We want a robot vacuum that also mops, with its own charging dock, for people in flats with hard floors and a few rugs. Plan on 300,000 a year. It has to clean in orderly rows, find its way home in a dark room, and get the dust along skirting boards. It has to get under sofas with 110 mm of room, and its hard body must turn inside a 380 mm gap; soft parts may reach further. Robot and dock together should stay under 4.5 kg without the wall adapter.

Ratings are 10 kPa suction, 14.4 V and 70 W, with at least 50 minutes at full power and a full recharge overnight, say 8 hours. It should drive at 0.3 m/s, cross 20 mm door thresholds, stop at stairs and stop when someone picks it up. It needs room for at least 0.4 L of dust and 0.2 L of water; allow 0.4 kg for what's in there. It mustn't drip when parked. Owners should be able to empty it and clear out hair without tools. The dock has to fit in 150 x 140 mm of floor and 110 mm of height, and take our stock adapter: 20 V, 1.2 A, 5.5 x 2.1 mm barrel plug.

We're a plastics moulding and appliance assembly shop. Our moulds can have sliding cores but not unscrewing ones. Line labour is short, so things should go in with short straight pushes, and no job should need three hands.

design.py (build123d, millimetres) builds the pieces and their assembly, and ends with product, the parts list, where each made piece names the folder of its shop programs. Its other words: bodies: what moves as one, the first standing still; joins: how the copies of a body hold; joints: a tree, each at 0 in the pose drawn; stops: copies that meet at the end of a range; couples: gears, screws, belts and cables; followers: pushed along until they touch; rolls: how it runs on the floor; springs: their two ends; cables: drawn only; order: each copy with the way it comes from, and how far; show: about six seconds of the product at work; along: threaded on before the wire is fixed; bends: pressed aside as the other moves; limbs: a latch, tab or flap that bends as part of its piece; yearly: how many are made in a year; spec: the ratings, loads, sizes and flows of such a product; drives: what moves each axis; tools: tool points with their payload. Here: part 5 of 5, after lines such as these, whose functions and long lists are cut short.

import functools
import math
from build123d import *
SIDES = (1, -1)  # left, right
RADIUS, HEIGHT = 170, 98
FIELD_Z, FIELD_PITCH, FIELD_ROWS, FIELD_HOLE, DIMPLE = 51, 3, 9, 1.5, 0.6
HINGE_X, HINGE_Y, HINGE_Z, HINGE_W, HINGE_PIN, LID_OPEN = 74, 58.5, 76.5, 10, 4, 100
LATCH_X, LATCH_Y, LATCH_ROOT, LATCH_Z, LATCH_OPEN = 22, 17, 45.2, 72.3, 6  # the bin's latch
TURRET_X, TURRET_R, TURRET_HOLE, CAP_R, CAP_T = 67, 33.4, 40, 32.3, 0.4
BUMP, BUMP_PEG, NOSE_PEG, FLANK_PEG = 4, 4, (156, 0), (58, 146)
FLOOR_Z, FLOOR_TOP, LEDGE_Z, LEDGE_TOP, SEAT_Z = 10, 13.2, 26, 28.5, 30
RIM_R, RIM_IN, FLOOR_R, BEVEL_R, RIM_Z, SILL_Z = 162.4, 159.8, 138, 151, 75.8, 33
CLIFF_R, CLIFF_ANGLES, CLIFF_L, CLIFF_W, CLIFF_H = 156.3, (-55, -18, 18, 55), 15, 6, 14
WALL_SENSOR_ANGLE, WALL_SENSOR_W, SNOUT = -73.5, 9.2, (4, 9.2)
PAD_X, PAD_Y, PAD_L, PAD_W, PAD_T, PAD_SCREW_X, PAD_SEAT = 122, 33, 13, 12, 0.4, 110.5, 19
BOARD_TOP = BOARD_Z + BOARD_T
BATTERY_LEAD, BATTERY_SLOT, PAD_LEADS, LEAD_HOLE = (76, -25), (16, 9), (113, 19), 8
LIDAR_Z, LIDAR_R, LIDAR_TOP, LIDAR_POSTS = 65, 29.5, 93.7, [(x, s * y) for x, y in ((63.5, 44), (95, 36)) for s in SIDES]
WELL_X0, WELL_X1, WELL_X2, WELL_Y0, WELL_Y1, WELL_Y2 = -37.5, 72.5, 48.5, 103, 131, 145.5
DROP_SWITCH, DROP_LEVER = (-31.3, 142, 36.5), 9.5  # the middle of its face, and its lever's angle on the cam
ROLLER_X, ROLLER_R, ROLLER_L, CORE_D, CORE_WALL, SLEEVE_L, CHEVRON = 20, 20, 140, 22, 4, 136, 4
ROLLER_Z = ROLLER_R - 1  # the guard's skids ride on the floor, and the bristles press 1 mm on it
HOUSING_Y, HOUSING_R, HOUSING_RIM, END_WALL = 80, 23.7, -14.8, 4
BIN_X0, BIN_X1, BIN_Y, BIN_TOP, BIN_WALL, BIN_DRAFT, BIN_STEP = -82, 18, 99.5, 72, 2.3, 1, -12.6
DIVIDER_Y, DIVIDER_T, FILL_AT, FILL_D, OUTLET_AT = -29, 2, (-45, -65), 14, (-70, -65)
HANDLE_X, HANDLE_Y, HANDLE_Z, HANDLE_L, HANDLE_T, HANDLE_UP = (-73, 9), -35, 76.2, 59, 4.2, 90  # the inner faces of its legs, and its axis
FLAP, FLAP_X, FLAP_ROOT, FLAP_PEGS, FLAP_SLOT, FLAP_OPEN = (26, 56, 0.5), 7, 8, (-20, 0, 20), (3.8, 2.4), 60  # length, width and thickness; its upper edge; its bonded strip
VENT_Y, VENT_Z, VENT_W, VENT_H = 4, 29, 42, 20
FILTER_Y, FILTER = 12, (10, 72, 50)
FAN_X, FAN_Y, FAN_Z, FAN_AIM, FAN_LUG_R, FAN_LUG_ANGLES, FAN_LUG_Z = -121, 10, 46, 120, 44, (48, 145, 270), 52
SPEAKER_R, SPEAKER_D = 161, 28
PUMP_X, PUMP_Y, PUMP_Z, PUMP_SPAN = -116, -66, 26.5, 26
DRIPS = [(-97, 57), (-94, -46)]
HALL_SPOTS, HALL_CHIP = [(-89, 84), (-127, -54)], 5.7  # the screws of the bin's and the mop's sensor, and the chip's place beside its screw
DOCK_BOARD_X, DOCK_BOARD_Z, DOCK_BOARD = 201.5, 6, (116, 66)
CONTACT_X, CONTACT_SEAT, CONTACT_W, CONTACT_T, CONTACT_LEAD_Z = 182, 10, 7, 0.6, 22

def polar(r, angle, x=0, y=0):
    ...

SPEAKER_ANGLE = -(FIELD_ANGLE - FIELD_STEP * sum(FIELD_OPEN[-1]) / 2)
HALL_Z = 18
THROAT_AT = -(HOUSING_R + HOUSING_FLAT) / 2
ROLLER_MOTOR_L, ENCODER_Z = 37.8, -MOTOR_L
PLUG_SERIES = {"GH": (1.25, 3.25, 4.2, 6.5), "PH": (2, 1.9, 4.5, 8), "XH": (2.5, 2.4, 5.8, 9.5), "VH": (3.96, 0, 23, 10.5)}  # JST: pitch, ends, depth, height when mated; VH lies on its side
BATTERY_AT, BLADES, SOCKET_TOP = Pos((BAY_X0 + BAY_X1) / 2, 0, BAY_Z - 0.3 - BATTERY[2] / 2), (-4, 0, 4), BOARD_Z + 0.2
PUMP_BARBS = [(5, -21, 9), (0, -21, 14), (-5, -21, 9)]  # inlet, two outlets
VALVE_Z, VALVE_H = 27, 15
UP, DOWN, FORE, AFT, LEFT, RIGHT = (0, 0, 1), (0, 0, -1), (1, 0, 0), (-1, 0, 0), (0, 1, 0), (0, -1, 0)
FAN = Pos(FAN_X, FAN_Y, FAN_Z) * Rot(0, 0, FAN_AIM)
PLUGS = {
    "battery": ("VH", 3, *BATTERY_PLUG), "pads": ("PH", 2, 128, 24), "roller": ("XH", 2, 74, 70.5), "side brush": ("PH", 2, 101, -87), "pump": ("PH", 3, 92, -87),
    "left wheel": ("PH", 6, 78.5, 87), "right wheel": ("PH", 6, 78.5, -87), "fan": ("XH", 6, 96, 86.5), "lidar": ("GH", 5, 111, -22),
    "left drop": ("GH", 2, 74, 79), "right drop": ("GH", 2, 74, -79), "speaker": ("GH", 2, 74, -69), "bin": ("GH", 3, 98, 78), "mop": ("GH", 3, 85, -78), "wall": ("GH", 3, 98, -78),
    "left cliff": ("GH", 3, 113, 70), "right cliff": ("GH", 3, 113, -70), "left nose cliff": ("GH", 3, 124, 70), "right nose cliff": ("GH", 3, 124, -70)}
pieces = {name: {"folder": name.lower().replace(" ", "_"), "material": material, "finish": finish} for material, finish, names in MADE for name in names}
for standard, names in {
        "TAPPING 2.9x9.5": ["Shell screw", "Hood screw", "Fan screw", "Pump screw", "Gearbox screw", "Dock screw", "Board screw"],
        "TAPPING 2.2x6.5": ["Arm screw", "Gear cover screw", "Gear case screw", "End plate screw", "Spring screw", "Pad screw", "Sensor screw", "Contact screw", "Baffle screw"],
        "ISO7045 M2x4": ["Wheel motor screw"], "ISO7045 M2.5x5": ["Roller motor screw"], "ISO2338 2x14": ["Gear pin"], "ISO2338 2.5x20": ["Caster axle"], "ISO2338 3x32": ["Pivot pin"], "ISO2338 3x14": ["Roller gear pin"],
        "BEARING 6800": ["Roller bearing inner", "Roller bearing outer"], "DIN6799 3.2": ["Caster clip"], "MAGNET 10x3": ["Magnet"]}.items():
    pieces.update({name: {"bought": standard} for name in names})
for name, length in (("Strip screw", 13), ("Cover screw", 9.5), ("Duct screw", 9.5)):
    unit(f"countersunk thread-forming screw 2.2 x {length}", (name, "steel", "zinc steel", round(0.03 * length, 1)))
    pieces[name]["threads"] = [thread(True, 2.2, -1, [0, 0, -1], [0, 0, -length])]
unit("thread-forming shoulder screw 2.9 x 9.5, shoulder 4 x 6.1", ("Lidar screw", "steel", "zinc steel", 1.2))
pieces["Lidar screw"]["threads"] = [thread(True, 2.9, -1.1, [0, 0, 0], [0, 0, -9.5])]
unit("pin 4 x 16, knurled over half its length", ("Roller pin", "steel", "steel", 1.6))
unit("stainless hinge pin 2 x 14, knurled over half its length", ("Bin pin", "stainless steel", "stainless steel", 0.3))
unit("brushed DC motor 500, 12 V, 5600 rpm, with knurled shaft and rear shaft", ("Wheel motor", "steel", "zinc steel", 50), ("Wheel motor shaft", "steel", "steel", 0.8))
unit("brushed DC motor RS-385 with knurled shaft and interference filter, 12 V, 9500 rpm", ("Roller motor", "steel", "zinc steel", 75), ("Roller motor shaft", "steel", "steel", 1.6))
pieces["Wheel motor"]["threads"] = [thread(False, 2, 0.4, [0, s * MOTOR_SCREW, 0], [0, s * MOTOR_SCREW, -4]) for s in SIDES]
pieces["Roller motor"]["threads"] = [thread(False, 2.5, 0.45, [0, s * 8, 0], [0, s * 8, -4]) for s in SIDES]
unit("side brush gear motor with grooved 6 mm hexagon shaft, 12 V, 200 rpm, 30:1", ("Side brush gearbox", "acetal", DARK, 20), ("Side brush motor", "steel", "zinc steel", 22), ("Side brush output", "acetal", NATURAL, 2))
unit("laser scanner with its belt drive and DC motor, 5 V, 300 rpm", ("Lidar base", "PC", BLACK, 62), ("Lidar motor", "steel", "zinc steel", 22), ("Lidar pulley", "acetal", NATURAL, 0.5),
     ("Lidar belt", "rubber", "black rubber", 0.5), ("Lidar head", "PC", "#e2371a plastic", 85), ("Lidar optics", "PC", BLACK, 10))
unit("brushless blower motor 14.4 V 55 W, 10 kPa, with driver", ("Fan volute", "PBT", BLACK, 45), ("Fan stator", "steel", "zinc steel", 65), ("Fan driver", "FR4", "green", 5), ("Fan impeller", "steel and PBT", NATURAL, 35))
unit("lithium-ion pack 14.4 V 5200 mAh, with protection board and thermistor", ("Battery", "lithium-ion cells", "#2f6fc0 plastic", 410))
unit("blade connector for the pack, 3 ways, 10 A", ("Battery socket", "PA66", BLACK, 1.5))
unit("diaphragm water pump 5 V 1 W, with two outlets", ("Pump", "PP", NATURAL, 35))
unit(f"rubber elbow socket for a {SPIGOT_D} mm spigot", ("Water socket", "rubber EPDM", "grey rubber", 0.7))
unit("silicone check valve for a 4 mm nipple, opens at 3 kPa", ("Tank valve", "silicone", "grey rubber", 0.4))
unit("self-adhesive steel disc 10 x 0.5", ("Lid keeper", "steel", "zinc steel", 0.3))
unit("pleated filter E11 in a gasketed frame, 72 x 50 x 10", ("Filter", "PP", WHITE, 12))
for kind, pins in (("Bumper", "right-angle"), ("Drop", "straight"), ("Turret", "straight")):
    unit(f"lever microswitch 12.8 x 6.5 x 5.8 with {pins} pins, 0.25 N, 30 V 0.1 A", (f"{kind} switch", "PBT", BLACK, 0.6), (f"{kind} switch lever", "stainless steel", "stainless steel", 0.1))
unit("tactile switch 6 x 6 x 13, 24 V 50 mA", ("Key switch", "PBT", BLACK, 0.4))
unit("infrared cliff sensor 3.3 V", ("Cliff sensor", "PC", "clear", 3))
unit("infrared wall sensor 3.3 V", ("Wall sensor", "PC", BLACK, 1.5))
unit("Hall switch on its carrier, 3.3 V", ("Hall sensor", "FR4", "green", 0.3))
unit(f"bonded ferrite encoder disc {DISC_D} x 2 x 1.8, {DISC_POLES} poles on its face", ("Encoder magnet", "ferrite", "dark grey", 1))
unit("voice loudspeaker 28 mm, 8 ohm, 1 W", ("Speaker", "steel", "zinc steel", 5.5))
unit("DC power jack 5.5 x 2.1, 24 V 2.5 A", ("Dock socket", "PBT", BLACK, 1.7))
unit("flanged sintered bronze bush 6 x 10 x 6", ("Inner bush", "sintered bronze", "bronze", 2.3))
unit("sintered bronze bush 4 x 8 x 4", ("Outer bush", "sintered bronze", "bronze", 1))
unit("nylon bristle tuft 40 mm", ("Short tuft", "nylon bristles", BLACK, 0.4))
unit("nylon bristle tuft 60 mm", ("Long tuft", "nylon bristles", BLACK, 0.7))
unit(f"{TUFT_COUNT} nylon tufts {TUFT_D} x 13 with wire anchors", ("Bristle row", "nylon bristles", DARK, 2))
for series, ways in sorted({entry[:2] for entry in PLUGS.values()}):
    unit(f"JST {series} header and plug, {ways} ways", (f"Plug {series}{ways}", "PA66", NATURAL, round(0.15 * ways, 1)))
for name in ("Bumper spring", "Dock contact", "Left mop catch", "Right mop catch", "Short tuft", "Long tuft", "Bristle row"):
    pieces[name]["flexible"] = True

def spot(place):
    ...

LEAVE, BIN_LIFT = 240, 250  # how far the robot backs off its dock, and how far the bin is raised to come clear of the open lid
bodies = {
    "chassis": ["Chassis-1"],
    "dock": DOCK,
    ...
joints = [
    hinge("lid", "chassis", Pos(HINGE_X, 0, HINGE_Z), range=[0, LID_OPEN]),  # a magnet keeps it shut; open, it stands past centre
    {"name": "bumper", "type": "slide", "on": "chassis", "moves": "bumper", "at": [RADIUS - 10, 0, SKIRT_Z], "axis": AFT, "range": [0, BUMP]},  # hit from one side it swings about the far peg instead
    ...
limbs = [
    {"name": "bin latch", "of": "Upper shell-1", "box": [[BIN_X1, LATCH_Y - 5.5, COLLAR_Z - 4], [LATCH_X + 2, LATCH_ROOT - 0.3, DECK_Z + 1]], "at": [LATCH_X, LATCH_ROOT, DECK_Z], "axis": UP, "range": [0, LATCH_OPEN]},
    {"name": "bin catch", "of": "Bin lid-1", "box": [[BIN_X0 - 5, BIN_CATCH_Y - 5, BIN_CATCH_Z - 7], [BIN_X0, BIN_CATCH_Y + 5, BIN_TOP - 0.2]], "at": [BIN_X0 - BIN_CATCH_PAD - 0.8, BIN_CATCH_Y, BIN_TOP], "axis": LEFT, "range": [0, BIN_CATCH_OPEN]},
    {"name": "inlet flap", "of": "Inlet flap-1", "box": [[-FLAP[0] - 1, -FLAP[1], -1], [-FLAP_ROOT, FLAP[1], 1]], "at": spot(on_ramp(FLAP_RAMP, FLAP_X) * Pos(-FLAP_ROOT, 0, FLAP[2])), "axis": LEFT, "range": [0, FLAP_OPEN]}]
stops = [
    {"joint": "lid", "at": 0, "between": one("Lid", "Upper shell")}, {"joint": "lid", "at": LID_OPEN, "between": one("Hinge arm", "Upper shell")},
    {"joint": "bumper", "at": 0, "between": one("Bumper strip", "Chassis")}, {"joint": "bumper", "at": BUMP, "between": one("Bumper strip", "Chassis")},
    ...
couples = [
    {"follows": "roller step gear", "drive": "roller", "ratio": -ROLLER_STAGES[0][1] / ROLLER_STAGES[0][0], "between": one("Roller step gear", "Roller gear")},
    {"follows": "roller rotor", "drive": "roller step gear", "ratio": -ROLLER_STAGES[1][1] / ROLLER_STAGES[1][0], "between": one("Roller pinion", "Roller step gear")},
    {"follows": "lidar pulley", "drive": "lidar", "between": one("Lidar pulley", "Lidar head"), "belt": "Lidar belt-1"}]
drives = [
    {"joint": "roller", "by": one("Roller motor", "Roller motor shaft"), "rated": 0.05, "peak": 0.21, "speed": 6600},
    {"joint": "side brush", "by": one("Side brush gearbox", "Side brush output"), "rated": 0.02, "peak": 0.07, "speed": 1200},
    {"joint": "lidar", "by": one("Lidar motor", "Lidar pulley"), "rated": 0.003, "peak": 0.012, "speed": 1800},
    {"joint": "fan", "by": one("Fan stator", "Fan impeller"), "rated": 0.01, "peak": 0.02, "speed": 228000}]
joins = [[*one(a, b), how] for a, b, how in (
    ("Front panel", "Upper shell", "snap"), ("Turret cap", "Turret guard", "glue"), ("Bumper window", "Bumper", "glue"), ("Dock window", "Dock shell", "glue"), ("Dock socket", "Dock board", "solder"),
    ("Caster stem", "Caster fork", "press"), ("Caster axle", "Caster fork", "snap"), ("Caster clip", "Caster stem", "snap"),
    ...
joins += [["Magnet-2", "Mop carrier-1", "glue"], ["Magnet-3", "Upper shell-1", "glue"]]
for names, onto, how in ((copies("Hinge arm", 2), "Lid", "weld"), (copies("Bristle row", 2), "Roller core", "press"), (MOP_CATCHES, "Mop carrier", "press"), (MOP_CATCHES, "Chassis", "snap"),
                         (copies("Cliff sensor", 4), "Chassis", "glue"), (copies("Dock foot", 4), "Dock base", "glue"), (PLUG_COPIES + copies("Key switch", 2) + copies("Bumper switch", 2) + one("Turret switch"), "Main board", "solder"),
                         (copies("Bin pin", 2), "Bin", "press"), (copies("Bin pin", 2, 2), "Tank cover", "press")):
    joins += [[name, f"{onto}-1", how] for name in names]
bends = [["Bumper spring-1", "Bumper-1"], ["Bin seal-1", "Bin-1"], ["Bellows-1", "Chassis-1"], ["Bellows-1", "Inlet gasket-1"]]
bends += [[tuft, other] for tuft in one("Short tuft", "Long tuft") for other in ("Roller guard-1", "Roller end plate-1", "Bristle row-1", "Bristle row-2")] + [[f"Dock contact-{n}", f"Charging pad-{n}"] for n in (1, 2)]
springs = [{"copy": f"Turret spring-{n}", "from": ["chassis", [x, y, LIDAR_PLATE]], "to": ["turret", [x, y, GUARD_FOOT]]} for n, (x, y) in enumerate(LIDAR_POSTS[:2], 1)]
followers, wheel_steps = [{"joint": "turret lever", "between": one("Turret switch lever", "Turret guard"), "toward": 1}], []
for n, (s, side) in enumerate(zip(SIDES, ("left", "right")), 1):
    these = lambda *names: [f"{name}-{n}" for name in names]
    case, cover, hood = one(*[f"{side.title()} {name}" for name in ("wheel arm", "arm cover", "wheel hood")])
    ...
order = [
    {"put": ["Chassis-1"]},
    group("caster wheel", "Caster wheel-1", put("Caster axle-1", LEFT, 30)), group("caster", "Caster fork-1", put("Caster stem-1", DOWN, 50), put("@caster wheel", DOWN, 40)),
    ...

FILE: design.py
def loom(d, finishes, *corners, on="chassis", end=None):
    """Cores side by side along these corners, each rounded to 2 to 3.1 times their joint width; with an end on a moving body, they hang free from the last corner."""
    points, count = [Vector(corner) for corner in corners], len(finishes)
    ways = [(b - a).normalized() for a, b in zip(points, points[1:])]
    ring = d / 2 / math.sin(math.pi / count) if count > 1 else 0
    marks = [(on, points[0], ways[0])]
    for corner, a, b in zip(points[1:], ways, ways[1:]):
        reach = 3.1 * (d + ring) * math.tan(math.radians(a.get_angle(b)) / 2)
        marks += [(on, corner - a * reach, a), (on, corner + b * reach, b)]
    marks += [(on, points[-1], ways[-1])] + ([(end[0], Vector(end[1]), Vector(end[2]))] if end else [])
    cores = []
    for k, finish in enumerate(finishes):
        through, heading = [], ways[0]
        aside = Plane((0, 0, 0), z_dir=heading).x_dir.rotate(Axis((0, 0, 0), heading), 360 * k / count) * ring
        for body, point, way in marks:
            if heading.cross(way).length > 0.001:
                aside = aside.rotate(Axis((0, 0, 0), heading.cross(way)), heading.get_angle(way))
            through.append([body, *[[round(v, 3) for v in vector] for vector in (point + aside, way)]])
            heading = way
        cores.append({"d": d, "finish": finish, "through": through})
    return cores


def lead(d, finish, *corners, on="chassis"):
    return loom(d, [finish], *corners, on=on)[0]


def riser(name, z, shift=0):
    """The two corners by which a lead leaves its plug on the main board."""
    series, _, x, y = PLUGS[name]
    return (x + shift, y, BOARD_TOP + PLUG_SERIES[series][3]), (x + shift, y, z)


def at_height(z, *corners, side=1):
    return [(x, side * y, z) for x, y in corners]


def by_rim(side, z, first, last):
    """The way between a wheel's hood and the rim."""
    return [(*polar(RIM_IN - 1.5, side * angle, -BUMP * (angle < 95)), z) for angle in (54, 62, 71, 80, 90, 100, 110) if first <= angle <= last]


def barb(k, out=0):
    x, y, z = PUMP_BARBS[k]
    return PUMP_X + x, PUMP_Y + y - out, PUMP_Z + z


RED, BLUE, YELLOW, JET, TUBE = "red rubber", "blue rubber", "yellow rubber", "black rubber", "clear"
PAIR, SENSOR = (RED, JET), (RED, YELLOW, JET)
LEAD_X, LEAD_Y, PACK_X, PACK_Y = *BATTERY_LEAD, *PLUGS["battery"][2:]
cables = [
    *[lead(d, finish, (LEAD_X + 3.3 * k, LEAD_Y, SOCKET_TOP), *at_height(BOARD_TOP + 5, (LEAD_X + 3.3 * k, LEAD_Y), (LEAD_X + 3.3 * k, LEAD_Y - 9.5 + 1.2 * k), (PACK_X + 3.96 * k, PACK_Y + 16 + 1.2 * k), (PACK_X + 3.96 * k, PACK_Y + 11.5)))
      for k, d, finish in ((1, 2, RED), (0, 1.2, YELLOW), (-1, 2, JET))],
    *[lead(1.4, finish, (PAD_SCREW_X + 2.5, s * (PAD_Y + 4), PAD_SEAT + PAD_T), *at_height(48, (PAD_SCREW_X + 2.5, s * (PAD_Y + 4)), (PAD_LEADS[0] + s, PAD_LEADS[1] + s * 1.5)), (PAD_LEADS[0] + s, PAD_LEADS[1] + s * 1.5, 72 - s),
           *riser("pads", 72 - s, -s)[::-1]) for s, finish in zip(SIDES, (RED, JET))],
    *loom(0.7, (RED, RED, BLUE, YELLOW, JET), *riser("lidar", 71.5), (111, -6, 68.5), (TURRET_X + 31, -2, LIDAR_Z + 1.6)),
    *loom(1.2, PAIR, *riser("roller", 74), (56, 70.5, 74), (56, 64, 60), (56, 39.6, 60), end=["roller housing", [42.6, HOUSING_Y - ROLLER_MOTOR_L - 3, 61.5], [-0.1, 1, 0]]),
    *loom(0.9, PAIR, *riser("side brush", 71.5), (109, -96, 71.5), (109, -96, 53.4), (99, -91, 53.2)),
    *loom(0.9, (RED, RED, BLUE, YELLOW, JET, JET), *riser("fan", 74.6), *at_height(74.6, (101, 110)), *by_rim(1, 74.6, 54, 110), *at_height(74.6, (-90, 127), (-98, 112), (-99, 62)), (FAN_X + 16, 42, 71.2), (FAN_X + 16, FAN_Y + 16, 71.2)),
    *loom(0.65, SENSOR, *riser("bin", 71.8), *at_height(71.8, (107, 87), (103, 110)), *by_rim(1, 71.8, 54, 110), (-80, 128, 71.8), (-96, 118, 64), (-95, 98, 29), (HALL_SPOTS[0][0], HALL_SPOTS[0][1] + 8, HALL_Z + 1)),
    *loom(0.8, PAIR, *riser("pump", 74.8), *at_height(74.8, (99, -98), (99, -113)), *by_rim(-1, 74.8, 54, 110), *at_height(74.8, (-90, -127), (-100, -105)), (-101, -80, 66), (-112, -45, 64), (PUMP_X, PUMP_Y + 22, PUMP_Z + 17.8)),
    *loom(0.65, (BLUE, JET), *riser("speaker", 73.1), *at_height(73.1, (69.5, -80), (70, -92), (76.6, -100), (76.6, -132)), *by_rim(-1, 73.1, 62, 110), (-90, -129, 73.1), (-126, -92, 68), (*polar(SPEAKER_R - 5, SPEAKER_ANGLE), FIELD_Z + 9.5),
         (*polar(SPEAKER_R - 4, SPEAKER_ANGLE), FIELD_Z + 7)),
    *loom(0.65, SENSOR, *riser("mop", 71.5), *at_height(71.5, (86, -93), (99, -100), (99, -113)), *by_rim(-1, 71.5, 54, 110), (-90, -127, 71.5), (-128, -72, 62), (-135, -52, 30), (HALL_SPOTS[1][0] - 1, HALL_SPOTS[1][1] + 8, HALL_Z + 1)),
    *loom(0.65, SENSOR, *riser("wall", 69.2), (108.2, -77.5, 69.2), *at_height(47, (108.2, -77.5), (105, -108), (85, -126)), (78, -135.5, 41), *[(*polar(RIM_IN - 1.7, angle, -BUMP), 35) for angle in (-64, -68, WALL_SENSOR_ANGLE + 1.7)]),
    lead(3, TUBE, (OUTLET_AT[0] - 15, OUTLET_AT[1], FLOOR_TOP + 4), (-95.2, OUTLET_AT[1], FLOOR_TOP + 4), (-95.2, -97.5, 19.5), barb(0, 10.5), barb(0)),
    lead(3, TUBE, barb(1), barb(1, 10.5), (-112, -97.5, 61), (*DRIPS[1], 58), (*DRIPS[1], 20)),
    lead(3, TUBE, barb(2), barb(2, 10.5), (-120, -97.5, 56.5), (-124, -62, 53), (-136, -34, 38), *at_height(37, (-146, -10), (-146, 24), (-126, 38), DRIPS[0]), (*DRIPS[0], 20)),
    lead(3, TUBE, *[(OUTLET_AT[0] + run, OUTLET_AT[1], z) for run, z in ((0, VALVE_Z + VALVE_H), (0, 52), (22, 52), (22, FLOOR_TOP + BIN_WALL + 0.5))], on="bin")]
for s, side in zip(SIDES, ("left", "right")):
    corner, nose = [polar(CLIFF_R, s * angle, -BUMP) for angle in CLIFF_ANGLES[:1:-1]]
    top = LEDGE_TOP + CLIFF_H
    cables += [
        *loom(0.8, (RED, RED, BLUE, YELLOW, JET, JET), *riser(f"{side} wheel", 74), (81.2, s * 106.2, 74), (81.2, s * 106.2, 37), (73, s * 106.2, 37), end=[f"{side} arm", [57.3, s * 106.2, 41.5], [-0.6, 0, 0.8]]),
        *loom(0.65, (YELLOW, JET), *riser(f"{side} drop", 69.8), *at_height(69.8, (70, 88), (76.6, 100), (76.6, 132), side=s), *by_rim(s, 69.8, 62, 100),
              (WELL_X0 - 8, s * 148.5, 69.8), (WELL_X0 - 8, s * DROP_SWITCH[1], DROP_SWITCH[2] + 8), (WELL_X0 - 3.8, s * DROP_SWITCH[1], DROP_SWITCH[2] - 2.5)),
        *loom(0.65, SENSOR, *riser(f"{side} cliff", 69.2), (122, s * 79, 69.2), *at_height(50, (122, 79), (120, 94), side=s), (*corner, 50), (*corner, top)),
        *loom(0.65, SENSOR, *riser(f"{side} nose cliff", 69.2), *at_height(69.2, (135, 69), (146.5, 39.5), side=s), (146.5, s * 39.5, 50), (nose[0] + 1, nose[1] - s * 4, top)),
        lead(1.4, RED if s > 0 else JET, *[(x, s * (PAD_Y + 2), z) for x, z in ((CONTACT_X + 3, CONTACT_SEAT + CONTACT_T), (CONTACT_X + 3, CONTACT_LEAD_Z), (DOCK_BOARD_X, CONTACT_LEAD_Z))], on="dock")]

product = {
    "name": "Robot vacuum and mop with charging dock", "yearly": 300000,
    "pieces": pieces, "bodies": bodies, "joins": joins, "joints": joints, "limbs": limbs, "stops": stops, "couples": couples, "followers": followers, "springs": springs, "bends": bends, "drives": drives, "order": order,
    # Rails: the pack gives 14.4 V (7.5 A fuse) through a MOSFET latch, which the power key or the dock turns on and the controller holds on; off, the robot draws a few microamperes.
    # A step-down converter on the main board gives 5 V, 3 A, and a regulator after it 3.3 V, 1 A for the controller and the navigation computer.
    # Charging: the dock passes the adapter's 20 V, 1.2 A to its contacts; the pads' leads feed a MAX1873, which holds 1.1 A and then 16.8 V by itself, so that it also wakes a flat pack.
    # 14.4 V: wheel motors (a DRV8870 each, limited to 1 A, six-core leads with the encoders), roller (DRV8870, limited to 3 A, its shunt read for jams), side brush (DRV8870, 0.22 A, its shunt read too),
    # fan (its own driver, 3.8 A shared by two cores and pins each way, with speed input and tachometer).
    # 5 V: lidar (0.4 A, five-core lead with serial data), pump (MOSFET, 0.2 A), speaker (PAM8302).
    # 3.3 V, each on its own lead to a controller input: two encoders, four cliff sensors, wall sensor, two drop switches, Hall switches of bin and mop.
    # Bumper and turret switches, keys and dock receivers sit on the board. There is no stop button: on a drop switch, a key or a missing bin the controller stops the drives; the wheels brake by shorting their motors.
    "cables": cables,
    "rolls": {"along": FORE, "wheels": [["left wheel", "Tyre-1"], ["right wheel", "Tyre-2"], ["caster wheel", "Caster wheel-1"]]},
    "tools": [{"on": "Bin-1", "at": [(BIN_X0 + BIN_X1) / 2, 0, 45], "payload_kg": 0.4}],
    "show": [{"move": {"roll": -LEAVE, "dock": LEAVE, "lidar": 720}, "seconds": 1.5},
             {"move": {"roll": -90, "dock": 90, "roller": 2400, "side brush": 1080, "lidar": 1800, "fan": 7200}, "seconds": 2.5, "steady": True},
             {"move": {"lid": LID_OPEN}, "seconds": 1}, {"move": {"bin handle": HANDLE_UP, "bin latch": LATCH_OPEN}, "seconds": 0.5}, {"move": {"bin": 70}, "seconds": 1}],
    "spec": {"size": [None, None, HEIGHT], "grams": 4000, "volts": 14.4, "watts": 70,
             "flows": [{"of": "air", "bar": 0.1, "in": [ROLLER_X + THROAT_AT, 0, ROLLER_Z + 14], "out": [-40, FILTER_Y, 45], "open": {"inlet flap": FLAP_OPEN}},  # from the roller to the filter
                       {"of": "air", "bar": 0.1, "in": [BIN_X0 + 2, VENT_Y, VENT_Z], "out": spot(FAN * Pos(39, -26, 9.5))}]}}  # from the filter through the fan
